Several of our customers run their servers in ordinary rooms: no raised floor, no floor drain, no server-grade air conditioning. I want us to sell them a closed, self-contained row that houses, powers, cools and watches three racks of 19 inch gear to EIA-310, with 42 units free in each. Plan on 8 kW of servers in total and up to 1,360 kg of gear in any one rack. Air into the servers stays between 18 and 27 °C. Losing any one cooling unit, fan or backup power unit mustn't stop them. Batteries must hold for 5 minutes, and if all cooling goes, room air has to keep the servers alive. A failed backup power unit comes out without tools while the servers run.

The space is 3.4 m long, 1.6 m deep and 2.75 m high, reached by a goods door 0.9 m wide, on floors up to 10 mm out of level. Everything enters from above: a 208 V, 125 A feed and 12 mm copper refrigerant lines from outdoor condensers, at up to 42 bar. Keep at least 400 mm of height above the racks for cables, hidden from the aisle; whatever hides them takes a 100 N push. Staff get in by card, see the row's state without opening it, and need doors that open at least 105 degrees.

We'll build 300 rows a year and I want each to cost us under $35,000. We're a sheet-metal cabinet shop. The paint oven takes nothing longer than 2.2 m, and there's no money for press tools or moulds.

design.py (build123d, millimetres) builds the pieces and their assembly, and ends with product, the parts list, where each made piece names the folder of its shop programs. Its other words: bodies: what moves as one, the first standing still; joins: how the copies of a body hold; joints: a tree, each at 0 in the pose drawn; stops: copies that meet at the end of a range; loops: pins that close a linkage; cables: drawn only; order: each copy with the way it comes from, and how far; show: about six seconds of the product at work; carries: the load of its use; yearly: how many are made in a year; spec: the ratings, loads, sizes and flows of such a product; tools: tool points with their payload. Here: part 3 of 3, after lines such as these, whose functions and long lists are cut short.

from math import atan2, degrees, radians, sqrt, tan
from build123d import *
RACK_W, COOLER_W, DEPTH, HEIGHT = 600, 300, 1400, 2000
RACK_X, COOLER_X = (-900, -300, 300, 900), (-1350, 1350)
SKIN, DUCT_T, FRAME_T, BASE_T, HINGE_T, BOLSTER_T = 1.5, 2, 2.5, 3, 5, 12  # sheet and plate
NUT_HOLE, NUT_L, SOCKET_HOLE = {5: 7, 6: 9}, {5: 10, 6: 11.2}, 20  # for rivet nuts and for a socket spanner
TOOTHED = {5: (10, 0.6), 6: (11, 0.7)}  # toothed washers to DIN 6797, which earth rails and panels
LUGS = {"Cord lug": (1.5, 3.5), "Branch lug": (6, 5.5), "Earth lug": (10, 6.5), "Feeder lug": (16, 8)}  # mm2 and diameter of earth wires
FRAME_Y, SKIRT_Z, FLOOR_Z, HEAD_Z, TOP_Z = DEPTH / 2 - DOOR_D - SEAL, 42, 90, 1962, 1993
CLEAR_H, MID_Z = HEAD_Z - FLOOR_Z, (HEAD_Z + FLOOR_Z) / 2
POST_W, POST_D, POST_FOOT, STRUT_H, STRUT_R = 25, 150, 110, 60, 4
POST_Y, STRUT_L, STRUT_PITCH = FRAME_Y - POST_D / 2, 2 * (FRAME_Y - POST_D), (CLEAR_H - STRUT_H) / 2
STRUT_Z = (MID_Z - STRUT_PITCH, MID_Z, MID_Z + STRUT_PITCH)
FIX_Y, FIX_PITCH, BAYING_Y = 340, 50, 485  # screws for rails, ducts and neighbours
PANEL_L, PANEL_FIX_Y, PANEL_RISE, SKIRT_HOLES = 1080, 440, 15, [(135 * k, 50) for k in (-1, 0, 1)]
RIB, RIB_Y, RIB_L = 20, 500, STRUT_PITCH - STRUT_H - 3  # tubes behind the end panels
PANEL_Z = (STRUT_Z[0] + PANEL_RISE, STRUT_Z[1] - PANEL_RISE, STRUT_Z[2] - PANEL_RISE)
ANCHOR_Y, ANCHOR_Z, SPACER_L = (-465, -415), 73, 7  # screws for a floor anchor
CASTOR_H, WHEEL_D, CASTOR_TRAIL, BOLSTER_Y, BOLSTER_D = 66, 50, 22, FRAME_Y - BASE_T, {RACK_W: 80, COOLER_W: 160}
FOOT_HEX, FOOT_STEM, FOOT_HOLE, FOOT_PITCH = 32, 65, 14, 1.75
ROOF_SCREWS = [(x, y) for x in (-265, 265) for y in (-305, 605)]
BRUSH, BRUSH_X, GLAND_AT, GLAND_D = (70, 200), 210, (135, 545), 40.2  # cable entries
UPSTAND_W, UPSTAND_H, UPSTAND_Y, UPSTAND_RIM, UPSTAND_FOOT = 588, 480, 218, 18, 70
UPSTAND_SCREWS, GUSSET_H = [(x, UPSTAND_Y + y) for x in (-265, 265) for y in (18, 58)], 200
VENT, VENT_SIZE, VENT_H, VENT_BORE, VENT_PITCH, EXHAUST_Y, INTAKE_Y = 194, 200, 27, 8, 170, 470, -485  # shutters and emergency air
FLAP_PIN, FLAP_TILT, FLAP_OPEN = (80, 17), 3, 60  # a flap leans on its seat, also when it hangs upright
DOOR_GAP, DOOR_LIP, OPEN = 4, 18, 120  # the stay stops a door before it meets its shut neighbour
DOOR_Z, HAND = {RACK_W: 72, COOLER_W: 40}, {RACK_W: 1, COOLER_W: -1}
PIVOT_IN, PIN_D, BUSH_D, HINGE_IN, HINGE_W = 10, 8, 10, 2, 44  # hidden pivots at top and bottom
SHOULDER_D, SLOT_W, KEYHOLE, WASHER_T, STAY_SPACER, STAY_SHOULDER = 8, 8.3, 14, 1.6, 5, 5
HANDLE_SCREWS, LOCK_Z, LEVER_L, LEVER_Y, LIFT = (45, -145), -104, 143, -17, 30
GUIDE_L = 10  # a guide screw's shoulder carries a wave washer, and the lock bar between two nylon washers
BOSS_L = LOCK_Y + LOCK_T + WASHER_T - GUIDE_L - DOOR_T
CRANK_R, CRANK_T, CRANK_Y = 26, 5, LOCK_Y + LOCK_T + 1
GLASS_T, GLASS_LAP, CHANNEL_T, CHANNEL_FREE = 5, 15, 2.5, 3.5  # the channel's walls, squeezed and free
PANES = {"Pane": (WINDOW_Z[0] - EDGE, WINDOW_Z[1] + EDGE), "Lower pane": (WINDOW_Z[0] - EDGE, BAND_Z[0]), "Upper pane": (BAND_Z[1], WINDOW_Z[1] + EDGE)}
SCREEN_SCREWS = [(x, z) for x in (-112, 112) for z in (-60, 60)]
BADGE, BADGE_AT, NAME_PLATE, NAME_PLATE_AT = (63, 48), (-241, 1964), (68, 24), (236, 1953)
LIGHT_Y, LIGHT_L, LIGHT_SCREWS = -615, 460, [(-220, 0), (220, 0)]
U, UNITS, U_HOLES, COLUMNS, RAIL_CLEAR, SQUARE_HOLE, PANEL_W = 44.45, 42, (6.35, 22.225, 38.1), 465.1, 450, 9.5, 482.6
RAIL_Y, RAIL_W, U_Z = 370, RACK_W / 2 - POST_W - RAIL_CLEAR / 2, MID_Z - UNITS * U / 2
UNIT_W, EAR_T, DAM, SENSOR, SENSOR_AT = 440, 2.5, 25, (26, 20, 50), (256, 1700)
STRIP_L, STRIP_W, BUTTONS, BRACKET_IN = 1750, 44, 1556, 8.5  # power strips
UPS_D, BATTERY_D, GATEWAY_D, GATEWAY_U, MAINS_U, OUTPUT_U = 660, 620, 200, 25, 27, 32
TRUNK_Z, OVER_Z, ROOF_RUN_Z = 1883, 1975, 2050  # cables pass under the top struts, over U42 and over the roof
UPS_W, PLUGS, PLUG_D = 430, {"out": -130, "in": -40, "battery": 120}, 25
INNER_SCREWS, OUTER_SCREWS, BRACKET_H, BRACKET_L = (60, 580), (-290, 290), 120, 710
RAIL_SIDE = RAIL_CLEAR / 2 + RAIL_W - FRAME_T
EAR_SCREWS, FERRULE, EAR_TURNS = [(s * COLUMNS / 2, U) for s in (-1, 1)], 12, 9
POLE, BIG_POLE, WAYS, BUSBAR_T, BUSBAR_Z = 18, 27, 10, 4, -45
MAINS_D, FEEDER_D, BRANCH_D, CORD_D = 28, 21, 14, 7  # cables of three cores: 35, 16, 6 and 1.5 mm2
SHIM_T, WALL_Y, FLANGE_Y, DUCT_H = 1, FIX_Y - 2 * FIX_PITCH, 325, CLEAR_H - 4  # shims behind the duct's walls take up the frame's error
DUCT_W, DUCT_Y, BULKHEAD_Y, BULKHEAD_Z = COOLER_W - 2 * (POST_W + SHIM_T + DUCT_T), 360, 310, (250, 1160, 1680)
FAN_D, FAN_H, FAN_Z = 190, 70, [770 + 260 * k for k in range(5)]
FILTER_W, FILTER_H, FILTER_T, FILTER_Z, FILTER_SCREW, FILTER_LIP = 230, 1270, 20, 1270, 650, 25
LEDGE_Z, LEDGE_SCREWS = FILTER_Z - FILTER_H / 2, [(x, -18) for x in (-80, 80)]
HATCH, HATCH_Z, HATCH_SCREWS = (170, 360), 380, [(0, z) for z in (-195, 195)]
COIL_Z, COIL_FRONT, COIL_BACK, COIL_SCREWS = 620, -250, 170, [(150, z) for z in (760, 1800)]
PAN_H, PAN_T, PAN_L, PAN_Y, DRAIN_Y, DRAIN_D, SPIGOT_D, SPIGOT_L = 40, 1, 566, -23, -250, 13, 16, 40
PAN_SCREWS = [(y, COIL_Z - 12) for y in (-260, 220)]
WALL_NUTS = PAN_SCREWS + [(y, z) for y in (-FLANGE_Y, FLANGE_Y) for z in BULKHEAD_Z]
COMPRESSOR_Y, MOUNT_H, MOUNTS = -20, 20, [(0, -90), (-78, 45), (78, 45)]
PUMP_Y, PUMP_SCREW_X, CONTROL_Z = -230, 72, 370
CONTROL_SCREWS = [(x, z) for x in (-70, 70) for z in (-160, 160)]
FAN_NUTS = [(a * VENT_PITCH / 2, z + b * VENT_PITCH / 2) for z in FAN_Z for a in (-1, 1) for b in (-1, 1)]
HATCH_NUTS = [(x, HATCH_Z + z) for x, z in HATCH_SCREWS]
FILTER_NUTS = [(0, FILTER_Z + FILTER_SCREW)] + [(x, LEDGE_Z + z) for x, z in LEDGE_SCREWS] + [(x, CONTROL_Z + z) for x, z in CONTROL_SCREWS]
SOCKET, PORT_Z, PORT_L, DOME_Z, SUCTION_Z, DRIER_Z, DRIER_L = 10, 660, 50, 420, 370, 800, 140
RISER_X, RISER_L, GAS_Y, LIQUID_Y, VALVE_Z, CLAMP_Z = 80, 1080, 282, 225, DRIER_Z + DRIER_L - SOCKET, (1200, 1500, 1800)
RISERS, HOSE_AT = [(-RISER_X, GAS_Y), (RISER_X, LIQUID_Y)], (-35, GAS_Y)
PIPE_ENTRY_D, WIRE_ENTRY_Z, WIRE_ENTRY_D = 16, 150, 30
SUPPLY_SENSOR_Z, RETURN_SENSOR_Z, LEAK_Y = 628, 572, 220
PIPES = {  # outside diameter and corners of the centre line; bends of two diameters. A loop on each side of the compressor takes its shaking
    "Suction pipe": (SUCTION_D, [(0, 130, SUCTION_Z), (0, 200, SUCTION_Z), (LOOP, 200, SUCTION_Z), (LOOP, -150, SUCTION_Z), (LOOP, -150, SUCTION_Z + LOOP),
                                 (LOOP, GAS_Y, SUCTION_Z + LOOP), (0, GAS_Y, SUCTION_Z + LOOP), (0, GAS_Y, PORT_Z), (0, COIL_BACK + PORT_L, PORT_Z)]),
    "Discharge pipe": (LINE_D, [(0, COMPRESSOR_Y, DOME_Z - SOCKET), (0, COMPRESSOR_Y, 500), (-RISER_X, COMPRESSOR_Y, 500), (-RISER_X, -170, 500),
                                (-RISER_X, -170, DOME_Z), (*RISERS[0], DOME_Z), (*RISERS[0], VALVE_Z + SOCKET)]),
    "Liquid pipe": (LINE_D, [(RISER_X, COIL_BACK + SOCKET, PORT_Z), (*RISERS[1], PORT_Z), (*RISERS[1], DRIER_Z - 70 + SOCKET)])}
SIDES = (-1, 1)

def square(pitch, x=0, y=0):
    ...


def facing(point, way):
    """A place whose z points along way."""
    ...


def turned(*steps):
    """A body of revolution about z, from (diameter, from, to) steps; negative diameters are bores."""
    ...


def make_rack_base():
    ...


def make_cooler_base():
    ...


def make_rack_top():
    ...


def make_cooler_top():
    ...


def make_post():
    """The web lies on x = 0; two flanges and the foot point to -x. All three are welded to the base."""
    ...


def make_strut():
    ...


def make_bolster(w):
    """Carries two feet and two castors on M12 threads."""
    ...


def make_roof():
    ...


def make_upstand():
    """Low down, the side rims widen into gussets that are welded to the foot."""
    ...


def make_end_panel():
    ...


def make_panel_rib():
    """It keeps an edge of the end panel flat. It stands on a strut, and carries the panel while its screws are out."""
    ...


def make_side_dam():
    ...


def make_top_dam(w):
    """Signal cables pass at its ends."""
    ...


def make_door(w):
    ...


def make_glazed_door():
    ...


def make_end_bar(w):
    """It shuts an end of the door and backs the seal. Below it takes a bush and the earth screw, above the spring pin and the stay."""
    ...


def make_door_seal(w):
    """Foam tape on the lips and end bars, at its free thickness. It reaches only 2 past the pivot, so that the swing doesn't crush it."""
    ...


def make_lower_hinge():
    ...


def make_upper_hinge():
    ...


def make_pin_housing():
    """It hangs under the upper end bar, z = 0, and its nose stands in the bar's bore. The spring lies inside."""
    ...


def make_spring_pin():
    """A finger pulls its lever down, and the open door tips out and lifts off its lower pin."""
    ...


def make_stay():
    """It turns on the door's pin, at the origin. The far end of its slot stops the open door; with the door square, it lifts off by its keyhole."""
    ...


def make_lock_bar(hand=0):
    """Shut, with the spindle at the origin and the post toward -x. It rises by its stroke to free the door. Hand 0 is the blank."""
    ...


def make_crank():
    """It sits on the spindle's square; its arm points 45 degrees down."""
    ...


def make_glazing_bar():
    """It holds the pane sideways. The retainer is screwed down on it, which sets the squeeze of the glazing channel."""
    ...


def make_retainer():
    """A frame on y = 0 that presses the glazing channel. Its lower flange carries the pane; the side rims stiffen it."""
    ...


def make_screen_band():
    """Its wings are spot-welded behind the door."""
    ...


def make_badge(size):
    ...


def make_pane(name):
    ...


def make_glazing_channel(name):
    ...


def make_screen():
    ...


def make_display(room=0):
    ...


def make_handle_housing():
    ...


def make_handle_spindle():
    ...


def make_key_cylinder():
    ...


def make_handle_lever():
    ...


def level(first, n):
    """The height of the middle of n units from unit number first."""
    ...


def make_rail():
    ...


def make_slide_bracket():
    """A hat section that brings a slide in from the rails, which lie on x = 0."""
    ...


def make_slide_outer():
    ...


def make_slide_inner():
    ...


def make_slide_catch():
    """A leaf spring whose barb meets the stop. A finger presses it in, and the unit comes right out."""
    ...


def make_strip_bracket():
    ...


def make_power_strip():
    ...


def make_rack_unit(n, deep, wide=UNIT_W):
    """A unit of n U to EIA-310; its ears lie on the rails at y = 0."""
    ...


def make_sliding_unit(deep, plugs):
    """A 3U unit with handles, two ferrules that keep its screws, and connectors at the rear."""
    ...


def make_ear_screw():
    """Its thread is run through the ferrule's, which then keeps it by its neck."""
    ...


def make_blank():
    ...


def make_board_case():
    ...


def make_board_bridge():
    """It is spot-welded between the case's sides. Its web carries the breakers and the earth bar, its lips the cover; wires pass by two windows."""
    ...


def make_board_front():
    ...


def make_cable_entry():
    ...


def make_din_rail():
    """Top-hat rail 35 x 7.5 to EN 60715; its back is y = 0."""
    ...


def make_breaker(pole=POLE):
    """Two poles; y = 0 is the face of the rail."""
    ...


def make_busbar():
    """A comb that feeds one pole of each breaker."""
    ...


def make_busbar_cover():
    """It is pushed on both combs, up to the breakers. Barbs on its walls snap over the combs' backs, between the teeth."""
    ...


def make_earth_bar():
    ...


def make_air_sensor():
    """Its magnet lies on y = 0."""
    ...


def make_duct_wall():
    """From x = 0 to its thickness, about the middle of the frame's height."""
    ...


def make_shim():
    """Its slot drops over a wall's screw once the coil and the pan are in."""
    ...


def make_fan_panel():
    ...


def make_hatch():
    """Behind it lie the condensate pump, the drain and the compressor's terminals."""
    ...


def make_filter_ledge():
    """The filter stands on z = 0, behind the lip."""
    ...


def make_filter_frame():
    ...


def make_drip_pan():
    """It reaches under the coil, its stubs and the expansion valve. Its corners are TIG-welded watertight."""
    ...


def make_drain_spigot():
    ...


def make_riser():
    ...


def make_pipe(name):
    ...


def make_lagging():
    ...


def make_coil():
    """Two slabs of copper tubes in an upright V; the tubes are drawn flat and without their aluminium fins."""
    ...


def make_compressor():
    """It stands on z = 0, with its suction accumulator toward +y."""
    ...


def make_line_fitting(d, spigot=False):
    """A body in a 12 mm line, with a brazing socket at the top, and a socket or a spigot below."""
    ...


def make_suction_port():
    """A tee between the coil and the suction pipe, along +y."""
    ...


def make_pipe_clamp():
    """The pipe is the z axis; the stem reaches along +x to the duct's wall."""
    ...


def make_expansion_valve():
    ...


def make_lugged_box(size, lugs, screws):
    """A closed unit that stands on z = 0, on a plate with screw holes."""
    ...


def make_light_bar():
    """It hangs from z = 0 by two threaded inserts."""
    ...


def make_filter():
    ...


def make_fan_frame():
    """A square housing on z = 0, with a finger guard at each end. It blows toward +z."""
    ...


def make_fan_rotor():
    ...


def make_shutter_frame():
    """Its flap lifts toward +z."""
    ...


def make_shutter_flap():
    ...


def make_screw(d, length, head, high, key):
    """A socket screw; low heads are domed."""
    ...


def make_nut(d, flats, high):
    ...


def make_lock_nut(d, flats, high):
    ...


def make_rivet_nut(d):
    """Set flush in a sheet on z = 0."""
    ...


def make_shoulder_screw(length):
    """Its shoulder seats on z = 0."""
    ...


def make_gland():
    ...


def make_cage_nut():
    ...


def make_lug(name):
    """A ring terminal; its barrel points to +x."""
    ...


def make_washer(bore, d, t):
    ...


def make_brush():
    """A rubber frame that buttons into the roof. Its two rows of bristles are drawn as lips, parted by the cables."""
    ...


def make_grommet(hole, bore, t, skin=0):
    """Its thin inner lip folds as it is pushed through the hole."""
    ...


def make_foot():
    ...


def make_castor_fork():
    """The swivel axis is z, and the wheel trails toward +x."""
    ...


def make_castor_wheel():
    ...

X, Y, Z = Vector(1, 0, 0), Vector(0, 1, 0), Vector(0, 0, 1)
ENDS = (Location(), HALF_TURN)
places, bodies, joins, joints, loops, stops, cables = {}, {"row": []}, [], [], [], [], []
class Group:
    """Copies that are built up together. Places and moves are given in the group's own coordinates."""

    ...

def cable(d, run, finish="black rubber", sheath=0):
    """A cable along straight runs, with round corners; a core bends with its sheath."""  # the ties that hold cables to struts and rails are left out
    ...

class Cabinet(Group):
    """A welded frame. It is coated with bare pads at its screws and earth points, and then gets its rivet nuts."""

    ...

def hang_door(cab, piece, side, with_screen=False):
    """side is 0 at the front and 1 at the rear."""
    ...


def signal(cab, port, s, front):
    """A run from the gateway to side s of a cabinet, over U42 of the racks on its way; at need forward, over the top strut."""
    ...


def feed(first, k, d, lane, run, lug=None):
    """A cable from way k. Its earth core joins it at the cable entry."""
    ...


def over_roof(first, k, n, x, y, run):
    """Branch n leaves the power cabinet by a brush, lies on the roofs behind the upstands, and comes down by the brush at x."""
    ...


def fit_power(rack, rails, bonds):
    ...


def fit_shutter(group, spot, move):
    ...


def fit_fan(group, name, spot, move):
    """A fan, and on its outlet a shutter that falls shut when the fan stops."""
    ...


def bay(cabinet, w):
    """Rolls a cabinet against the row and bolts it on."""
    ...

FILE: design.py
def build_rack(k):
    rack, w = Cabinet("Rack", k + 1, RACK_X[k], RACK_W), RACK_W
    strips = [(ENDS[0], rack.posts[1], 1), (ENDS[1], rack.posts[2], -1)] if k else []
    strip_x = w / 2 - FRAME_T - BRACKET_IN
    brackets = [rack.put("Strip bracket", [side * Pos(strip_x, s * POST_Y, MID_Z + up * BUTTONS / 2) for up in SIDES], -X * s * 40, join="weld", to=[post])
                for side, post, s in strips]
    rack.fit_out([-FIX_Y] + [FIX_Y - n * FIX_PITCH for n in range(3)], [DAM / 2 - RAIL_Y], SIDES)  # the rear rails have three depths
    bonds = [] if k else [rack.earth(s, 1, "Feeder lug", 1) for s in SIDES]
    rack.nuts(6, [(x, y, TOP_Z) for x, y in ROOF_SCREWS + UPSTAND_SCREWS], Z, rack.top)
    rack.nuts(5, [(x, y, FLOOR_Z) for x, y in square(VENT_PITCH, 0, INTAKE_Y)], Z, rack.base)
    fit_shutter(rack, Pos(0, INTAKE_Y, FLOOR_Z - BASE_T - VENT_H), -Z * 70)
    rack.screw("Intake screw", [(x, y, FLOOR_Z - BASE_T - VENT_H) for x, y in square(VENT_PITCH, 0, INTAKE_Y)], -Z, -Z * 50)

    rails = {-1: [], 1: []}
    for end, e in zip(ENDS, (1, -1)):
        for s in SIDES:
            rails[s * e] += rack.put("Rail", [end * Pos(s * RAIL_CLEAR / 2, -RAIL_Y, MID_Z) * Rot(0, 90 - 90 * s, 0)], -X * s * e * 100, -Y * e * 400)
            rack.earthed(6, "Screw M6", [(s * e * RAIL_SIDE, -e * FIX_Y, z) for z in STRUT_Z[::-1]], -X * s * e, -X * s * e * 100, -Y * e * 400)
    for (side, _, s), pair in zip(strips, brackets):  # a strip hangs by two buttons in keyholes
        rack.put("Power strip", [side * Pos(strip_x, s * POST_Y, MID_Z)], Z * 14, -X * s * 60, Y * 200, join="rests", to=pair[1:])
        n = len(places["Power strip"]) - 1
        over_roof(OUTPUT_U, n + 4, n, RACK_X[k] + s * BRUSH_X, 555, rack.run(*[(s * (strip_x - STRIP_W / 2), POST_Y, z) for z in (HEAD_Z - 17, MID_Z + STRIP_L / 2)]))
    for end, s, rail in zip(ENDS, (1, -1), (rails[1][1], rails[-1][0])):  # the air behind and before the servers
        (x, z), y = SENSOR_AT, RAIL_Y + SENSOR[1] / 2
        rack.put("Air sensor", [end * Pos(x, RAIL_Y, z)], Y * s * 40, join="magnet", to=[rail])
        cable(3, signal(rack, 23 + 2 * k + (s < 0), s, s < 0) + rack.run((s * x, s * y, TRUNK_Z - 40), (s * x, s * y, z + SENSOR[2] / 2)))
    light_z = TOP_Z - FRAME_T
    rack.put("Light bar", [Pos(0, LIGHT_Y, light_z)], -Z * 60, -Y * 100)
    rack.screw("Screw M5", [(x, LIGHT_Y + y, TOP_Z) for x, y in LIGHT_SCREWS], Z)
    cable(3, signal(rack, 13 + k, -1, True) + rack.run((-LIGHT_L / 2 - 15, LIGHT_Y, light_z - 12), (-LIGHT_L / 2, LIGHT_Y, light_z - 12)))
    cable(6, signal(rack, 17 + k, 1, False) + rack.run((SENSOR_AT[0], 430, OVER_Z), (BRUSH_X, 382, OVER_Z), (BRUSH_X, 382, TOP_Z + 40), (VENT_SIZE / 2, 382, TOP_Z + 40)))

    roof, roof_z = Group(f"roof {k + 1}", rack.origin), TOP_Z + SKIN
    roof.put("Roof", [Pos(0, 0, TOP_Z)])
    roof.put("Brush grommet", [Pos(s * BRUSH_X, EXHAUST_Y, roof_z) for s in SIDES], Z * 20)
    if k:
        roof.put("Roof grommet", [Pos(*GLAND_AT, roof_z)], Z * 20)
    else:
        roof.screw("Mains gland", [(*GLAND_AT, roof_z)], Z)
        roof.screw("Gland nut", [(*GLAND_AT, TOP_Z)], -Z)
    fit_fan(roof, "Roof fan", Pos(0, EXHAUST_Y, roof_z), Z * 120)  # it stands on the roof, behind the upstand, and leaves U42 free
    roof.screw("Lock nut M5", [(x, y, TOP_Z) for x, y in square(VENT_PITCH, 0, EXHAUST_Y)], -Z)
    rack.add(roof, Z * 100)
    rack.earthed(6, "Screw M6", [(x, y, roof_z) for x, y in ROOF_SCREWS], Z)
    rack.put("Upstand", [Pos(0, UPSTAND_Y, roof_z)], Z * 50)
    rack.screw("Screw M6", [(x, y, roof_z + DUCT_T) for x, y in UPSTAND_SCREWS], Z, Z * 40, Y * 100)
    hang_door(rack, "Rear door", 1)

    bay(rack, w)
    rack.steps = row.steps  # the rest is fitted in the row
    if k == 0:
        fit_power(rack, rails, bonds)
    rack.put("Blank", [Pos(0, -RAIL_Y, level(first, 6)) for first in (range(1, UNITS, 6) if k else (13, 19, 37))], -Y * 400, join="snap", to=[rails[s][0] for s in SIDES])
    hang_door(rack, "Glazed door", 0, with_screen=k == 0)
    return rack


def fit_panel(cab, piece, spot, nuts, way, *moves):
    """A sheet goes in with its rivet nuts, whose heads face way."""
    panel = Group(f"{piece.lower()} {len(places.get(piece, [])) + 1}", cab.origin)
    panel.nuts(5, nuts, way, panel.put(piece, [spot]))
    cab.add(panel, *moves)


def fit_duct(cooler, k):
    """The walls hang loose on their screws while the coil and the pan go in; then they are shimmed and tightened."""
    half, mounts = DUCT_W / 2, lambda z: [(x, COMPRESSOR_Y + y, z) for x, y in MOUNTS]
    for s in SIDES:
        fit_panel(cooler, "Duct wall", Pos(s * (half + DUCT_T / 2) - DUCT_T / 2, 0, MID_Z), [(s * half, y, z) for y, z in WALL_NUTS], -X * s, -X * s * 60, Y * 1100)
        cooler.screw("Screw M6", [(s * half, -WALL_Y, z) for z in STRUT_Z], -X * s)
    for low, high in zip(mounts(FLOOR_Z), mounts(FLOOR_Z + MOUNT_H)):
        cooler.step(cooler.copies("Compressor mount", [Pos(low)]) + cooler.copies("Mount stud", [Pos(low), facing(high, -Z)]), Z * 40)
    cooler.screw("Lock nut M6", mounts(FLOOR_Z - BASE_T), -Z)
    compressor = cooler.put("Compressor", [Pos(0, COMPRESSOR_Y, FLOOR_Z + MOUNT_H)], Z * 30, Y * 900)
    cooler.screw("Lock nut M6", mounts(FLOOR_Z + MOUNT_H + 3), Z)
    coil = cooler.put("Coil", [Pos(0, 0, COIL_Z)], Y * 1000)
    pan = Group(f"drip pan {k + 1}", cooler.origin)
    pan.put("Drain spigot", [Pos(0, DRAIN_Y, COIL_Z - PAN_H)], -Z * 20, join="weld", to=pan.put("Drip pan", [Pos(0, PAN_Y, COIL_Z - PAN_H)]))
    for s in SIDES:
        cooler.screw("Screw M5", [(s * (half + DUCT_T), y, z) for y, z in COIL_SCREWS], X * s)
        cooler.screw("Screw M6", [(s * half, WALL_Y, z) for z in STRUT_Z], -X * s)
    cooler.add(pan, -Z * PAN_H, -Y * 900)
    for side, s in zip(ENDS, (1, -1)):
        cooler.screw("Screw M5 long", [(s * (half - PAN_T), y, z) for y, z in PAN_SCREWS], -X * s)
        for heights, up in ((STRUT_Z[:2], 1), (STRUT_Z[2:], -1)):
            spots = [side * Pos(COOLER_W / 2 - POST_W, y * WALL_Y, z) * Rot(0, 0, 90) * Rot(0, 90 - 90 * up, 0) for y in SIDES for z in heights]
            cooler.put("Shim", spots, Z * up * 60, X * s * 60)
    cooler.nuts(5, [(s * PUMP_SCREW_X, PUMP_Y, FLOOR_Z) for s in SIDES], Z, cooler.base)
    cooler.put("Condensate pump", [Pos(0, PUMP_Y, FLOOR_Z)], -Y * 600)
    cooler.screw("Pump screw, nylon patch", [(s * PUMP_SCREW_X, PUMP_Y, FLOOR_Z + 3) for s in SIDES], Z)
    cooler.put("Leak sensor", [Pos(0, LEAK_Y, FLOOR_Z) * Rot(90, 0, 0)], Y * 600, join="magnet", to=cooler.base)
    return compressor, coil


def fit_pipes(cooler, compressor, coil):
    """The risers lead to the outdoor condenser."""
    brazed = lambda piece, spot, to, *moves: cooler.put(piece, [spot], *moves, join="solder", to=to)
    gas = brazed("Discharge pipe", Location(), compressor, Z * 12, Y * 800)
    port = brazed("Suction port", Pos(0, COIL_BACK + SOCKET, PORT_Z), coil, Y * 600)
    suction = brazed("Suction pipe", Location(), compressor + port, Y * 900)
    liquid = brazed("Liquid pipe", Location(), coil, Y * 600)
    for piece, z in (("Expansion valve", DRIER_Z - 70), ("Filter drier", DRIER_Z)):
        liquid = brazed(piece, Pos(*RISERS[1], z), liquid, Z * 12, Y * 500)
    cooler.put("Pipe grommet", [Pos(x, y, TOP_Z) for x, y in (*RISERS, HOSE_AT)], Z * 60)
    for piece, s, (x, y), below in zip(("Service valve", "Liquid valve"), SIDES, RISERS, (gas, liquid)):
        valve = brazed(piece, Pos(x, y, VALVE_Z), below, Z * 12, Y * 500)
        clamps = cooler.put("Pipe clamp", [Pos(x, y, z) * Rot(0, 0, 90 - 90 * s) for z in CLAMP_Z], Y * 500)
        cooler.screw("Screw M5", [(s * (DUCT_W / 2 + DUCT_T), y, z) for z in CLAMP_Z], X * s)
        riser = brazed("Riser", Pos(x, y, VALVE_Z + DRIER_L - SOCKET), valve, Z * RISER_L)
        joins.extend([clamp, riser[0], "clamp"] for clamp in clamps)
    lagging = cooler.copies("Lagging", [Location()])
    cooler.steps.append({"put": lagging, "in_place": "opened"})  # slit, opened round the pipe and glued
    joins.append([lagging[0], suction[0], "glue"])


def wire_cooler(cooler, k):
    lane, top_z, low, inner = 505, CONTROL_Z + 145, WIRE_ENTRY_Z, -SIDES[k]
    beside = inner * (COOLER_W / 2 + 45)  # the feeds come down in the next rack, and leave the filter free
    to_controller = lambda x: cooler.run((beside, lane, top_z + 70), (x, lane, top_z + 70), (x, 370, top_z + 70), (x, 370, top_z))
    if k:
        over_roof(MAINS_U, 6, 6, RACK_X[-1] + BRUSH_X, lane, cooler.run((beside, lane, TRUNK_Z - 40)) + to_controller(0))
    else:
        feed(MAINS_U, 5, BRANCH_D, lane, cooler.run((beside, lane, MID_Z + 200)) + to_controller(0))
    cable(5, signal(cooler, 21 + k, inner, False)[:-1] + cooler.run((beside, lane, TRUNK_Z)) + to_controller(30 * inner))
    cable(3, cooler.run((60, 320, top_z), (60, 320, RETURN_SENSOR_Z), (SENSOR[0] / 2, 320, RETURN_SENSOR_Z)))
    out = lambda x, up=0: [(x, 360, CONTROL_Z - 145), (x, 360, low + up), (x, 280, low + up)]  # from the controller through the filter frame
    cable(9, cooler.run(*out(0, -6), (-60, 180, low + 40), (-60, 60, 300), (-44, COMPRESSOR_Y + 44, 300)))
    cable(5, cooler.run(*out(-8), (-105, 200, low), (-105, PUMP_Y, low), (-60, PUMP_Y, low)))
    cable(3, cooler.run(*out(0, 3), (0, 280, FLOOR_Z + 10), (0, LEAK_Y + SENSOR[2] / 2, FLOOR_Z + 10)))
    for s, z, *ends in ((1, DRIER_Z - 35, (RISER_X, GAS_Y), (RISER_X, LIQUID_Y + 45)), (-1, VALVE_Z + 70, (-RISER_X - 16, GAS_Y)),
                        (-1, PORT_Z + 45, (-117, COIL_BACK + 37), (-10, COIL_BACK + 37))):  # expansion valve, high-pressure switch and suction transducer
        cable(3, cooler.run(*out(3 * s, 7), (s * 117, GAS_Y, low + 50), (s * 117, GAS_Y, z), *[(x, y, z) for x, y in ends]))
    for n, (d, x, z) in enumerate([(3, SENSOR[0] / 2, SUPPLY_SENSOR_Z)] + [(5, VENT_SIZE / 2, z) for z in FAN_Z]):
        y = -BULKHEAD_Y - 10 - 5 * n
        cable(d, cooler.run(*out(8), (105, 200, low), (105, -280, low), (0, -285, low), (0, y, low), (110, y, low), (110, y, z), (x, y, z)))
    cable(21, cooler.run((0, DRAIN_Y, COIL_Z - PAN_H - SPIGOT_L), (0, DRAIN_Y, FLOOR_Z + 90)), "clear")
    cable(12, cooler.run((-40, PUMP_Y, FLOOR_Z + 90), (-40, PUMP_Y, 260), (-95, -100, 260), (-95, 200, 260), (*HOSE_AT, 300), (*HOSE_AT, HEIGHT + 50)), "clear")


def build_cooler(k):
    cooler = Cabinet("Cooler", k + 1, COOLER_X[k], COOLER_W)
    cooler.fit_out([-WALL_Y, WALL_Y], [-BULKHEAD_Y, COIL_BACK - 20, BULKHEAD_Y], [-SIDES[k]])
    fit_pipes(cooler, *fit_duct(cooler, k))
    for piece, nuts, end, e, z in (("Filter frame", FILTER_NUTS, ENDS[0], 1, RETURN_SENSOR_Z), ("Fan panel", FAN_NUTS + HATCH_NUTS, ENDS[1], -1, SUPPLY_SENSOR_Z)):
        fit_panel(cooler, piece, end * Pos(0, BULKHEAD_Y - DUCT_T, MID_Z), [(x, e * BULKHEAD_Y, up) for x, up in nuts], Y * e, Y * e * 450)
        for s in SIDES:
            cooler.earthed(5, "Screw M5 long", [(s * (DUCT_W / 2 - DUCT_T), e * FLANGE_Y, up) for up in BULKHEAD_Z], -X * s)
        cooler.put("Duct grommet", [facing((0, e * BULKHEAD_Y, WIRE_ENTRY_Z), Y * e)], Y * e * 400)
        cooler.put("Air sensor", [end * Pos(0, BULKHEAD_Y, z)], Y * e * 400, join="magnet", to=[f"{piece}-{k + 1}"])
    cooler.put("Filter ledge", [Pos(0, BULKHEAD_Y, LEDGE_Z)], Y * 400)
    cooler.screw("Screw M5 long", [(x, BULKHEAD_Y + SKIN, LEDGE_Z + z) for x, z in LEDGE_SCREWS], Y)
    cooler.put("Air filter", [Pos(0, BULKHEAD_Y, FILTER_Z)], Z * (FILTER_LIP + 1), Y * 400)
    cooler.screw("Thumb screw", [(0, BULKHEAD_Y + 3, FILTER_Z + FILTER_SCREW)], Y)
    cooler.put("Cooler controller", [Pos(0, BULKHEAD_Y, CONTROL_Z) * Rot(-90, 0, 0)], Y * 400)
    cooler.screw("Screw M5 long", [(x, BULKHEAD_Y + 3, CONTROL_Z + z) for x, z in CONTROL_SCREWS], Y)
    cooler.put("Hatch", [Pos(0, -BULKHEAD_Y, HATCH_Z)], -Y * 400)
    cooler.earthed(5, "Thumb screw", [(x, -BULKHEAD_Y - SKIN, z) for x, z in HATCH_NUTS], -Y)
    for z in FAN_Z:
        fit_fan(cooler, "Fan", Pos(0, -BULKHEAD_Y, z) * Rot(90, 0, 0), -Y * 400)
    for side in (0, 1):
        hang_door(cooler, "Cooler door", side)
    wire_cooler(cooler, k)
    return cooler


def close_end(cooler, s):
    x = COOLER_X[1] + COOLER_W / 2
    for strut, z in zip(cooler.struts[s], PANEL_Z):
        row.nuts(6, [(s * x, y * PANEL_FIX_Y, z) for y in SIDES], X * s, [strut])
    row.nuts(6, [(s * x, y, ANCHOR_Z) for y in ANCHOR_Y], X * s, cooler.base)
    wall = Group(f"end wall {s}", Rot(0, 0, 90 - 90 * s) * Pos(x, 0, 0))
    panel = wall.put("End panel", [Pos(0, 0, MID_Z)])
    wall.put("Panel rib", [Pos(-RIB / 2, y * RIB_Y, z + STRUT_H / 2) for y in SIDES for z in STRUT_Z[:2]], -X * 20, join="weld", to=panel)
    row.add(wall, X * s * 40)
    row.earthed(6, "Screw M6", [(s * (x + SKIN), y * PANEL_FIX_Y, z) for y in SIDES for z in PANEL_Z], X * s)
    row.screw("Anchor spacer", [(s * x, y, ANCHOR_Z) for y in ANCHOR_Y], X * s)
    row.screw("Anchor screw", [(s * (x + SPACER_L), y, ANCHOR_Z) for y in ANCHOR_Y], X * s)


row = Group("row", Location())
cabinets = [build_cooler(0)]
row.add(cabinets[0])
cabinets += [build_rack(k) for k in range(len(RACK_X))] + [build_cooler(1)]
bay(cabinets[-1], COOLER_W)
for one, other in zip(cabinets, cabinets[1:]):  # the earth conductor from frame to frame
    cable(LUGS["Feeder lug"][1], one.links[1] + other.links[-1][::-1], "green plastic")
close_end(cabinets[0], -1)
close_end(cabinets[-1], 1)


def copies(piece, shape):
    return [place * shape for place in places[piece]]


if __name__ == "__main__":
    assembly = Compound(children=[
        *copies("Rack base", make_rack_base()),  # Rack base
        *copies("Cooler base", make_cooler_base()),  # Cooler base
        *copies("Rack top", make_rack_top()),  # Rack top
        *copies("Cooler top", make_cooler_top()),  # Cooler top
        *copies("Post", make_post()),  # Post
        *copies("Strut", make_strut()),  # Strut
        *copies("Rack bolster", make_bolster(RACK_W)),  # Rack bolster
        *copies("Cooler bolster", make_bolster(COOLER_W)),  # Cooler bolster
        *copies("Roof", make_roof()),  # Roof
        *copies("Upstand", make_upstand()),  # Upstand
        *copies("End panel", make_end_panel()),  # End panel
        *copies("Panel rib", make_panel_rib()),  # Panel rib
        *copies("Side dam", make_side_dam()),  # Side dam
        *copies("Rack top dam", make_top_dam(RACK_W)),  # Rack top dam
        *copies("Cooler top dam", make_top_dam(COOLER_W)),  # Cooler top dam
        *copies("Glazed door", make_glazed_door()),  # Glazed door
        *copies("Rear door", make_door(RACK_W)),  # Rear door
        *copies("Cooler door", make_door(COOLER_W)),  # Cooler door
        *copies("Rack end bar", make_end_bar(RACK_W)),  # Rack end bar
        *copies("Cooler end bar", make_end_bar(COOLER_W)),  # Cooler end bar
        *copies("Lower hinge", make_lower_hinge()),  # Lower hinge
        *copies("Upper hinge", make_upper_hinge()),  # Upper hinge
        *copies("Stay", make_stay()),  # Stay
        *copies("Lock bar", make_lock_bar(HAND[RACK_W])),  # Lock bar
        *copies("Cooler lock bar", make_lock_bar(HAND[COOLER_W])),  # Cooler lock bar
        *copies("Crank", make_crank()),  # Crank
        *copies("Glazing bar", make_glazing_bar()),  # Glazing bar
        *copies("Retainer", make_retainer()),  # Retainer
        *copies("Screen band", make_screen_band()),  # Screen band
        *copies("Badge", make_badge(BADGE)),  # Badge
        *copies("Name plate", make_badge(NAME_PLATE)),  # Name plate
        *copies("Rail", make_rail()),  # Rail
        *copies("Slide bracket", make_slide_bracket()),  # Slide bracket
        *copies("Strip bracket", make_strip_bracket()),  # Strip bracket
        *copies("Board case", make_board_case()),  # Board case
        *copies("Board bridge", make_board_bridge()),  # Board bridge
        *copies("Board front", make_board_front()),  # Board front
        *copies("Busbar", make_busbar()),  # Busbar
        *copies("Earth bar", make_earth_bar()),  # Earth bar
        *copies("Duct wall", make_duct_wall()),  # Duct wall
        *copies("Fan panel", make_fan_panel()),  # Fan panel
        *copies("Hatch", make_hatch()),  # Hatch
        *copies("Filter frame", make_filter_frame()),  # Filter frame

        *copies("Filter ledge", make_filter_ledge()),  # Filter ledge
        *copies("Drip pan", make_drip_pan()),  # Drip pan
        *copies("Drain spigot", make_drain_spigot()),  # Drain spigot
        *copies("Riser", make_riser()),  # Riser
        *copies("Suction pipe", make_pipe("Suction pipe")),  # Suction pipe
        *copies("Discharge pipe", make_pipe("Discharge pipe")),  # Discharge pipe
        *copies("Liquid pipe", make_pipe("Liquid pipe")),  # Liquid pipe
        *copies("Pane", make_pane("Pane")),  # Pane
        *copies("Lower pane", make_pane("Lower pane")),  # Lower pane
        *copies("Upper pane", make_pane("Upper pane")),  # Upper pane
        *copies("Pane channel", make_glazing_channel("Pane")),  # Pane channel
        *copies("Lower pane channel", make_glazing_channel("Lower pane")),  # Lower pane channel
        *copies("Upper pane channel", make_glazing_channel("Upper pane")),  # Upper pane channel
        *copies("Rack door seal", make_door_seal(RACK_W)),  # Rack door seal
        *copies("Cooler door seal", make_door_seal(COOLER_W)),  # Cooler door seal
        *copies("Handle housing", make_handle_housing()),  # Handle housing
        *copies("Handle spindle", make_handle_spindle()),  # Handle spindle
        *copies("Handle lever", make_handle_lever()),  # Handle lever
        *copies("Key cylinder", make_key_cylinder()),  # Key cylinder
        *copies("Pin housing", make_pin_housing()),  # Pin housing
        *copies("Spring pin", make_spring_pin()),  # Spring pin
        *copies("Screen", make_screen()),  # Screen
        *copies("Display", make_display()),  # Display
        *copies("Light bar", make_light_bar()),  # Light bar
        *copies("Power strip", make_power_strip()),  # Power strip
        *copies("Blank", make_blank()),  # Blank
        *copies("UPS", make_sliding_unit(UPS_D, PLUGS.values())),  # UPS
        *copies("Battery pack", make_sliding_unit(BATTERY_D, [PLUGS["battery"]])),  # Battery pack
        *copies("Ear screw", make_ear_screw()),  # Ear screw
        *copies("Slide outer", make_slide_outer()),  # Slide outer
        *copies("Slide inner", make_slide_inner()),  # Slide inner
        *copies("Slide catch", make_slide_catch()),  # Slide catch
        *copies("Gateway", make_rack_unit(1, GATEWAY_D)),  # Gateway
        *copies("Network switch", make_rack_unit(1, GATEWAY_D)),  # Network switch
        *copies("DIN rail", make_din_rail()),  # DIN rail
        *copies("Main breaker", make_breaker(BIG_POLE)),  # Main breaker
        *copies("Bypass switch", make_breaker(BIG_POLE)),  # Bypass switch
        *copies("UPS breaker", make_breaker()),  # UPS breaker
        *copies("Breaker", make_breaker()),  # Breaker
        *copies("Cooler breaker", make_breaker()),  # Cooler breaker
        *copies("Control breaker", make_breaker()),  # Control breaker
        *copies("Surge arrester", make_breaker()),  # Surge arrester
        *copies("Busbar cover", make_busbar_cover()),  # Busbar cover
        *copies("Cable entry", make_cable_entry()),  # Cable entry
        *copies("Air sensor", make_air_sensor()),  # Air sensor
        *copies("Leak sensor", make_air_sensor()),  # Leak sensor
        *copies("Coil", make_coil()),  # Coil
        *copies("Compressor", make_compressor()),  # Compressor
        *copies("Compressor mount", turned((20, 2, MOUNT_H - 2))),  # Compressor mount
        *copies("Mount stud", turned((19.4, 0, 2), (6, -18, 0))),  # Mount stud
        *copies("Lagging", make_lagging()),  # Lagging
        *copies("Expansion valve", make_expansion_valve()),  # Expansion valve
        *copies("Filter drier", make_line_fitting(50)),  # Filter drier
        *copies("Service valve", make_line_fitting(32)),  # Service valve
        *copies("Liquid valve", make_line_fitting(32, spigot=True)),  # Liquid valve
        *copies("Suction port", make_suction_port()),  # Suction port
        *copies("Pipe clamp", make_pipe_clamp()),  # Pipe clamp
        *copies("Shim", make_shim()),  # Shim
        *copies("Condensate pump", make_lugged_box((120, 70, 90), (160, 30), [(s * PUMP_SCREW_X, 0) for s in SIDES])),  # Condensate pump
        *copies("Cooler controller", make_lugged_box((190, 290, 90), (170, 340), CONTROL_SCREWS)),  # Cooler controller
        *copies("Air filter", make_filter()),  # Air filter
        *copies("Fan frame", make_fan_frame()),  # Fan frame
        *copies("Fan rotor", make_fan_rotor()),  # Fan rotor
        *copies("Roof fan frame", make_fan_frame()),  # Roof fan frame
        *copies("Roof fan rotor", make_fan_rotor()),  # Roof fan rotor
        *copies("Shutter frame", make_shutter_frame()),  # Shutter frame
        *copies("Shutter flap", make_shutter_flap()),  # Shutter flap
        *copies("Castor fork", make_castor_fork()),  # Castor fork
        *copies("Castor wheel", make_castor_wheel()),  # Castor wheel
        *copies("Foot", make_foot()),  # Foot
        *copies("Pin", turned((PIN_D, 0, 12))),  # Pin
        *copies("Bush", turned((BUSH_D, -6.5, 0), (15, 0, 1), (-PIN_D - 0.08, -6.5, 1))),  # Bush
        *copies("Guide boss", turned((22, 0, 2), (16, 0, BOSS_L), (-6, BOSS_L - 15, BOSS_L))),  # Guide boss
        *copies("Mains gland", make_gland()),  # Mains gland
        *copies("Gland nut", make_nut(40, 50, 9.5)),  # Gland nut
        *copies("Roof grommet", make_grommet(GLAND_D, 32, SKIN, skin=1)),  # Roof grommet
        *copies("Brush grommet", make_brush()),  # Brush grommet
        *copies("Duct grommet", make_grommet(WIRE_ENTRY_D, 24, DUCT_T)),  # Duct grommet
        *copies("Pipe grommet", make_grommet(PIPE_ENTRY_D, 12, FRAME_T)),  # Pipe grommet
        *copies("Cord lug", make_lug("Cord lug")),  # Cord lug
        *copies("Branch lug", make_lug("Branch lug")),  # Branch lug
        *copies("Earth lug", make_lug("Earth lug")),  # Earth lug
        *copies("Feeder lug", make_lug("Feeder lug")),  # Feeder lug
        *copies("Thumb screw", turned((5, -16, 0), (20, 0, 4))),  # Thumb screw
        *copies("Cage nut", make_cage_nut()),  # Cage nut
        *copies("Screw M5", make_screw(5, 10, 9.5, 2.75, 3)),  # Screw M5
        *copies("Rivet nut M5", make_rivet_nut(5)),  # Rivet nut M5
        *copies("Rivet nut M6", make_rivet_nut(6)),  # Rivet nut M6
        *copies("Terminal screw", make_screw(5, 6, 9.5, 2.75, 3)),  # Terminal screw
        *copies("Crank screw, thread lock", make_screw(5, 12, 9.5, 2.75, 3)),  # Crank screw, thread lock
        *copies("Fan screw, thread lock", make_screw(5, 100, 8.5, 5, 4)),  # Fan screw, thread lock
        *copies("Pump screw, nylon patch", make_screw(5, 16, 9.5, 2.75, 3)),  # Pump screw, nylon patch
        *copies("Screw M5 long", make_screw(5, 16, 9.5, 2.75, 3)),  # Screw M5 long
        *copies("Intake screw", make_screw(5, 30, 9.5, 2.75, 3)),  # Intake screw
        *copies("Screw M6", make_screw(6, 16, 10.5, 3.3, 4)),  # Screw M6
        *copies("Guide screw, thread lock", make_shoulder_screw(GUIDE_L)),  # Guide screw, thread lock
        *copies("Stay screw, thread lock", make_shoulder_screw(STAY_SHOULDER)),  # Stay screw, thread lock
        *copies("Washer M6", make_washer(6.4, 18, WASHER_T)),  # Washer M6
        *copies("Stay spacer", make_washer(6.4, 12, STAY_SPACER)),  # Stay spacer
        *copies("Nylon washer", make_washer(8.4, 16, WASHER_T)),  # Nylon washer
        *copies("Wave washer", make_washer(8.4, 16, 0.5)),  # Wave washer
        *copies("Toothed washer M5", make_washer(5.3, *TOOTHED[5])),  # Toothed washer M5
        *copies("Toothed washer M6", make_washer(6.4, *TOOTHED[6])),  # Toothed washer M6
        *copies("Crank washer", make_washer(5.3, 15, 1.2)),  # Crank washer
        *copies("Anchor spacer", make_washer(6.4, 10, SPACER_L)),  # Anchor spacer
        *copies("Anchor screw", make_screw(6, 20, 10, 6, 5)),  # Anchor screw
        *copies("Baying screw", make_screw(8, 16, 13, 8, 6)),  # Baying screw
        *copies("Lock nut M5", make_lock_nut(5, 8, 4.7)),  # Lock nut M5
        *copies("Lock nut M6", make_lock_nut(6, 10, 5.2)),  # Lock nut M6
        *copies("Nut M8", make_nut(8, 13, 6.8)),  # Nut M8
    ])


def made(material, finish, *names):
    return {name: {"folder": name.lower().replace(" ", "_"), "material": material, "finish": finish} for name in names}


def bought(sold_as, material, finish, grams, **more):
    return {"bought": sold_as, "material": material, "finish": finish, "grams": grams, **more}


def thread(d, start, end, male=False):
    return {"male": male, "d": d, "pitch": {5: 0.8, 6: 1, 12: FOOT_PITCH, 40: 1.5}[d], "from": start, "to": end}


UNIT_THREADS = [thread(5, (s * UPS_W / 2, y, 0), (s * (UPS_W / 2 - 10), y, 0)) for s in SIDES for y in INNER_SCREWS]
BLACK, ZINC, PLASTIC, RUBBER, TINT = "#222625 paint", "zinc steel", "black plastic", "black rubber", "#141c48 glass"
HANDLE = "electronic swing handle 12 V 2 W with card reader and key cylinder"
SCREEN = "touchscreen panel 9 inch 12 V 8 W"
CASTOR = "swivel castor 50 x 26, M12 stem with thread lock, 350 kg"
FAN = "EC axial fan 200 x 70 with guards 208 V 80 W 550 CFM 400 Pa"
ROOF_FAN = "emergency " + FAN
SPRING_PIN = "spring-loaded hinge pin 8 mm with release lever, stroke 10"
SLIDE = "ball-bearing slide 12.7 x 53 x 700, travel 450, with lock-out catch and release, 100 kg a pair"
MOUNT = "rubber buffer mount 20 x 20 M6, two studs 18 mm"
SHUTTER = "gravity shutter 200 x 200"
SHOWN = (1, 4, 8)  # the front doors of a cooler, of the power cabinet and of a rack
COOLER_FLAPS = [*range(1, 6), *range(14, 19)]
RISER_MOUTH = VALVE_Z + DRIER_L + RISER_L - 2 * SOCKET
SUCTION, DISCHARGE, LIQUID = (corners for _, corners in PIPES.values())
LINES = [((*RISERS[1], RISER_MOUTH), LIQUID[0]), ((0, COIL_BACK + SOCKET, PORT_Z), SUCTION[0]), (DISCHARGE[0], (*RISERS[0], RISER_MOUTH))]

product = {
    "name": "Row-based integrated rack module",
    "yearly": 300,
    "pieces": {
        **made("mild steel S235", BLACK, "Rack base", "Cooler base", "Rack top", "Cooler top", "Post", "Strut", "Rack bolster", "Cooler bolster",
               "Glazing bar", "Strip bracket", "Rail", "Slide bracket", "Panel rib"),
        **made("structural steel S355", BLACK, "Rack end bar", "Cooler end bar", "Lower hinge", "Upper hinge"),
        **made("steel DC01", BLACK, "Glazed door", "Rear door", "Cooler door", "Retainer", "Screen band", "Roof", "Upstand", "End panel",
               "Board case", "Board bridge", "Board front", "Fan panel", "Hatch"),
        **made("galvanised steel DX51D", ZINC, "Duct wall", "Filter frame", "Filter ledge"),
        **made("structural steel S355", ZINC, "Lock bar", "Cooler lock bar", "Crank", "Stay"),
        **made("aluminium 5052-H32", "#45484a paint", "Badge", "Name plate"),
        **made("stainless steel 304", "stainless steel", "Drip pan", "Drain spigot"),
        **made("copper", "copper", "Riser", *PIPES),
        **made("copper", "tin", "Busbar", "Earth bar"),
        **made("foam", "dark grey foam", "Side dam", "Rack top dam", "Cooler top dam"),
        **{name: bought(f"tinted tempered glass pane 5 x 448 x {high - low - 2 * CHANNEL_T:g}", "glass", TINT, round(5.6 * (high - low))) for name, (low, high) in PANES.items()},
        **{f"{name} channel": bought(f"EPDM sponge glazing channel for 5 mm glass, {2 * (high - low + 453):g} long", "foam", RUBBER, round((high - low + 453) / 4)) for name, (low, high) in PANES.items()},
        "Rack door seal": bought("self-adhesive soft PU foam tape 12 x 12, 5 m", "foam", RUBBER, 36),
        "Cooler door seal": bought("self-adhesive soft PU foam tape 12 x 12, 4.4 m", "foam", RUBBER, 32),
        "Handle housing": bought(HANDLE, "zinc", "#1b1c1d paint", 320, threads=[thread(5, (0, 0, z), (0, -9, z)) for z in HANDLE_SCREWS]),
        "Handle spindle": bought(HANDLE, "zinc", ZINC, 40, threads=[thread(5, (0, CRANK_Y + CRANK_T - 0.3, 0), (0, CRANK_Y + CRANK_T - 13, 0))]),
        "Handle lever": bought(HANDLE, "zinc", "#333638 paint", 130),
        "Key cylinder": bought(HANDLE, "brass", "chrome", 40),
        "Pin housing": bought(SPRING_PIN, "steel", ZINC, 60),
        "Spring pin": bought(SPRING_PIN, "steel", ZINC, 26),
        "Screen": bought(SCREEN, "PC-ABS V0", PLASTIC, 900, threads=[thread(5, (x, 0, z), (x, -9, z)) for x, z in SCREEN_SCREWS]),
        "Display": bought(SCREEN, "glass", "#4a4e50 plastic", 150),
        "Light bar": bought("LED light bar, blue, 12 V 6 W, with brass inserts", "PC", "#1050e0 plastic", 180, threads=[thread(5, (x, y, 0), (x, y, -10)) for x, y in LIGHT_SCREWS]),
        "Power strip": bought("rack power strip 0U 208 V 30 A, 18 x C13, 3 x C19, with breakers", "aluminium", BLACK, 4500),
        "Blank": bought("snap-in blanking panel 19 inch 6U", "ABS V0", PLASTIC, 330),
        "UPS": bought("online UPS 19 inch 3U 208 V 10 kVA for parallel use, with bypass and plug-in connectors", "steel", BLACK, 28000, threads=UNIT_THREADS),
        "Battery pack": bought("sealed lead-acid battery pack 19 inch 3U 192 V 9 Ah, fused, with plug-in connector", "steel", BLACK, 58000, threads=UNIT_THREADS),
        "Ear screw": bought("captive knurled thumb screw M6, head 16 x 10", "steel", "blackened steel", 19,
                            threads=[thread(6, (0, 0, -FERRULE - EAR_T), (0, 0, -FERRULE - EAR_T - EAR_TURNS), True)]),
        "Slide outer": bought(SLIDE, "steel", ZINC, 750),
        "Slide inner": bought(SLIDE, "steel", ZINC, 700),
        "Slide catch": bought(SLIDE, "spring steel", ZINC, 6, flexible=True),
        "Gateway": bought("monitoring gateway 19 inch 1U 208 V 80 W with fused 12 V outputs, fan relays and sensor inputs", "steel", BLACK, 2800),
        "Network switch": bought("network switch 19 inch 1U 208 V 20 W", "steel", BLACK, 2200),
        "DIN rail": bought("top-hat rail EN 60715 35 x 7.5 x 384", "steel", ZINC, 120),
        "Main breaker": bought("circuit breaker 2-pole 240 V 125 A, DIN rail clip", "PA6 V0", "light grey plastic", 420),
        "Bypass switch": bought("bypass switch 2-pole 240 V 63 A with early auxiliary contact, DIN rail clip", "PA6 V0", "light grey plastic", 350),
        "UPS breaker": bought("circuit breaker 2-pole 240 V 63 A, DIN rail clip", "PA6 V0", "light grey plastic", 250),
        "Breaker": bought("circuit breaker 2-pole 240 V 30 A, DIN rail clip", "PA6 V0", "light grey plastic", 230),
        "Cooler breaker": bought("circuit breaker 2-pole 240 V 25 A, DIN rail clip", "PA6 V0", "light grey plastic", 230),
        "Control breaker": bought("circuit breaker 2-pole 240 V 6 A, DIN rail clip", "PA6 V0", "light grey plastic", 230),
        "Surge arrester": bought("surge arrester 2-pole 275 V 40 kA, DIN rail clip", "PA6 V0", "light grey plastic", 220),
        "Busbar cover": bought("clip-on insulating cover for two comb busbars, 378 long", "PC V0", "light grey plastic", 90),
        "Cable entry": bought("cable entry frame with ten clamping grommets for cables to 28 mm", "PA6 V0", PLASTIC, 250),
        "Air sensor": bought("air temperature and humidity sensor with magnet, 12 V", "ABS V0", "grey plastic", 30),
        "Leak sensor": bought("water leak sensor with magnet, 12 V", "ABS V0", "grey plastic", 30),
        "Coil": bought("V evaporator 10 kW R410A 45 bar, copper tubes with coated aluminium fins", "copper", "aluminium", 14000,
                       threads=[thread(5, (s * DUCT_W / 2, y, z - COIL_Z), (s * (DUCT_W / 2 - 12), y, z - COIL_Z)) for s in SIDES for y, z in COIL_SCREWS]),
        "Compressor": bought("inverter rotary compressor R410A 208 V 3000 W with lagged accumulator and thermal cut-out", "steel", BLACK, 17000),
        "Compressor mount": bought(MOUNT, "rubber", RUBBER, 5.6, flexible=True),
        "Mount stud": bought(MOUNT, "steel", ZINC, 8.6, threads=[thread(6, (0, 0, 0), (0, 0, -18), True)]),
        "Lagging": bought("slit foam pipe insulation 16 x 9", "foam", RUBBER, 20),
        "Expansion valve": bought("electronic expansion valve 12 mm 12 V 5 W", "brass", "brass", 250),
        "Filter drier": bought("filter drier with sight glass, 12 mm sockets", "copper", "copper", 400),
        "Service valve": bought("service valve with gauge port and high-pressure switch, 12 mm sockets", "brass", "brass", 350),
        "Liquid valve": bought("service valve with gauge port, 12 mm spigot and socket", "brass", "brass", 300),
        "Suction port": bought("tee 16 mm with gauge port and pressure and temperature transducer 12 V", "brass", "brass", 160),
        "Pipe clamp": bought("rubber-lined pipe clamp 12 mm on an M5 stand-off", "steel", ZINC, 35,  # without its hinge, lining and screw
                             threads=[thread(5, (DUCT_W / 2 - RISER_X, 0, 0), (DUCT_W / 2 - RISER_X - 12, 0, 0))]),
        "Shim": bought("slotted shim 50 x 50 x 1", "stainless steel 304", "stainless steel", 17),
        "Condensate pump": bought("condensate pump with float switch 208 V 20 W", "ABS V0", "grey plastic", 700),
        "Cooler controller": bought("cooler controller with compressor inverter 208 V 20 A", "steel", ZINC, 4500),
        "Air filter": bought("pleated air filter G4 230 x 1270 x 20", "PP", "white plastic", 600),
        "Fan frame": bought(FAN, "aluminium", BLACK, 1300),
        "Fan rotor": bought(FAN, "PA6-GF30 V0", PLASTIC, 500),
        "Roof fan frame": bought(ROOF_FAN, "aluminium", BLACK, 1300),
        "Roof fan rotor": bought(ROOF_FAN, "PA6-GF30 V0", PLASTIC, 500),
        "Shutter frame": bought(SHUTTER, "PA6-GF30 V0", PLASTIC, 200),
        "Shutter flap": bought(SHUTTER, "ABS V0", PLASTIC, 45),
        "Castor fork": bought(CASTOR, "steel", ZINC, 220, threads=[thread(12, (0, 0, CASTOR_H), (0, 0, CASTOR_H + BOLSTER_T), True)]),
        "Castor wheel": bought(CASTOR, "PA6", "#55585a plastic", 55),
        "Foot": bought("steel levelling foot M12 x 65 with a hexagon socket and a locking patch, base 32, 500 kg", "steel", ZINC, 150, threads=[thread(12, (0, 0, FOOT_HEX), (0, 0, FOOT_HEX + FOOT_STEM), True)]),
        "Bush": bought("plastic bush 8 x 10 x 7.5 with a flange of 15", "acetal (POM)", PLASTIC, 0.45),
        "Guide boss": bought(f"tapped weld boss 16 x {BOSS_L:g}, M6, with a flange of 22", "steel", BLACK, 45, threads=[thread(6, (0, 0, BOSS_L), (0, 0, BOSS_L - 15))]),
        "Mains gland": bought("nylon gland M40 x 1.5 for a 28 mm cable", "PA6", PLASTIC, 80, threads=[thread(40, (0, 0, 0), (0, 0, -14), True)]),  # body, seal and dome nut as one
        "Gland nut": bought("nylon locknut M40 x 1.5", "PA6", PLASTIC, 10, threads=[thread(40, (0, 0, 0), (0, 0, 9.5))]),
        "Roof grommet": bought("blind rubber grommet for a 40 mm hole, 1.5 mm panel", "rubber", RUBBER, 8, flexible=True),
        "Brush grommet": bought("brush grommet for a 70 x 200 cut-out, 1.5 mm panel", "rubber", RUBBER, 45, flexible=True),
        "Duct grommet": bought("rubber grommet for a 30 mm hole, 30 x 24, 2 mm panel", "rubber", RUBBER, 4, flexible=True),
        "Pipe grommet": bought("rubber grommet for a 16 mm hole, 16 x 12, 2.5 mm panel", "rubber", RUBBER, 2, flexible=True),
        **{name: bought(f"tubular cable lug {mm2} mm2, hole 5.3", "copper", "tin", round(d * d / 14, 1)) for name, (mm2, d) in LUGS.items()},
        "Thumb screw": bought("knurled thumb screw M5 x 16, low, head 20 x 4", "steel", ZINC, 11, threads=[thread(5, (0, 0, 0), (0, 0, -16), True)]),
        "Cage nut": bought("cage nut M6 for 9.5 square holes", "steel", ZINC, 5, threads=[thread(6, (0, -2, 0), (0, 6, 0))]),
        **{f"Rivet nut M{d}": bought(f"knurled flush rivet nut M{d} for a {NUT_HOLE[d]} mm hole", "steel", ZINC, grams, threads=[thread(d, (0, 0, -4.5), (0, 0, -NUT_L[d]))]) for d, grams in ((5, 1.4), (6, 2.8))},
        **{f"{name} screw, thread lock": bought(f"low-head shoulder screw 8 x {length}, M6 x 12, 12.9", "steel", "blackened steel", 7, threads=[thread(6, (0, 0, 0), (0, 0, -12), True)])
           for name, length in (("Guide", GUIDE_L), ("Stay", STAY_SHOULDER))},
        "Anchor spacer": bought("steel spacer 6.4 x 10 x 7", "steel", "blackened steel", 2.5),
        "Crank washer": bought("washer 5.3 x 15 x 1.2", "steel", ZINC, 1.4),
        "Stay spacer": bought("steel spacer 6.4 x 12 x 5", "steel", "blackened steel", 3.2),

        "Washer M6": bought("large or penny washer ISO7093 M6, 18 x 1.6, zinc steel", "steel", ZINC, 2.8),
        **{f"Toothed washer M{d}": bought(f"toothed lock washer DIN 6797 A M{d}", "spring steel", ZINC, 0.3) for d in TOOTHED},
        "Wave washer": {"bought": "DIN137 M8"},
        "Nylon washer": {"bought": "NYLON M8"},
        "Pin": {"bought": "ISO2338 8x12"},
        **{name: {"bought": f"ISO7380 M5x{length}"} for name, length in (
            ("Terminal screw", 6), ("Screw M5", 10), ("Crank screw, thread lock", 12), ("Screw M5 long", 16),
            ("Pump screw, nylon patch", 16), ("Intake screw", 30))},
        "Fan screw, thread lock": {"bought": "ISO4762 M5x100"},
        "Screw M6": {"bought": "ISO7380 M6x16", "finish": "blackened steel"},
        "Anchor screw": {"bought": "ISO4762 M6x20", "finish": "blackened steel"},
        "Baying screw": {"bought": "ISO4762 M8x16"},
        "Nut M8": {"bought": "ISO4032 M8"},
        **{f"Lock nut M{d}": {"bought": f"ISO10511 M{d}"} for d in (5, 6)},
    },
    "bodies": bodies,
    "joins": joins,
    "joints": joints,
    "loops": loops,
    "stops": stops,
    "cables": cables,
    "order": row.steps,
    "show": [{"light": True, "seconds": 0.5},
             {"move": {f"lever {n}": LIFT for n in SHOWN}, "seconds": 0.5},
             {"move": {f"handle {n}": 90 for n in SHOWN}, "seconds": 0.7},
             {"move": {f"door {n}": OPEN for n in SHOWN}, "seconds": 2},
             {"move": {**{f"fan rotor {k + 1}": 360 for k in range(10)}, **{f"shutter flap {n}": FLAP_OPEN for n in COOLER_FLAPS}}, "seconds": 0.6, "steady": True},
             {"move": {f"fan rotor {k + 1}": 1440 for k in range(10)}, "seconds": 1.8, "steady": True}],
    "carries": [{"on": [f"Rail-{first + k}" for k in range(4)], "newtons": 13340} for first in (5, 9, 13)],
    "spec": {"size": [3026, 1448, 2475], "volts": 208, "watts": 20000, "rated_kg": 1360,
             "mates": [["Rail-5", "rack 19 posts"]],
             "flows": [{"of": "R410A", "bar": 42, "in": Vector(a) + X * COOLER_X[0], "out": Vector(b) + X * COOLER_X[0], "bore": 8} for a, b in LINES],
             "swap": {"pull": [0, -1, 0], "grip": "UPS-1", "release": "slide catch 5", "tools": False, "undo": ["Ear screw-5", "Ear screw-6"]},
             "air": {"in": [0, 1, 0], "watts": 10000, "rise": 15},  # a closed loop: the coolers draw from the rear plenum
             "live": {f"Busbar-{k + 1}": 208 for k in range(4)},
             "amps": {"Busbar-1": 100, "Busbar-2": 100, "Busbar-3": 55, "Busbar-4": 55}},
}
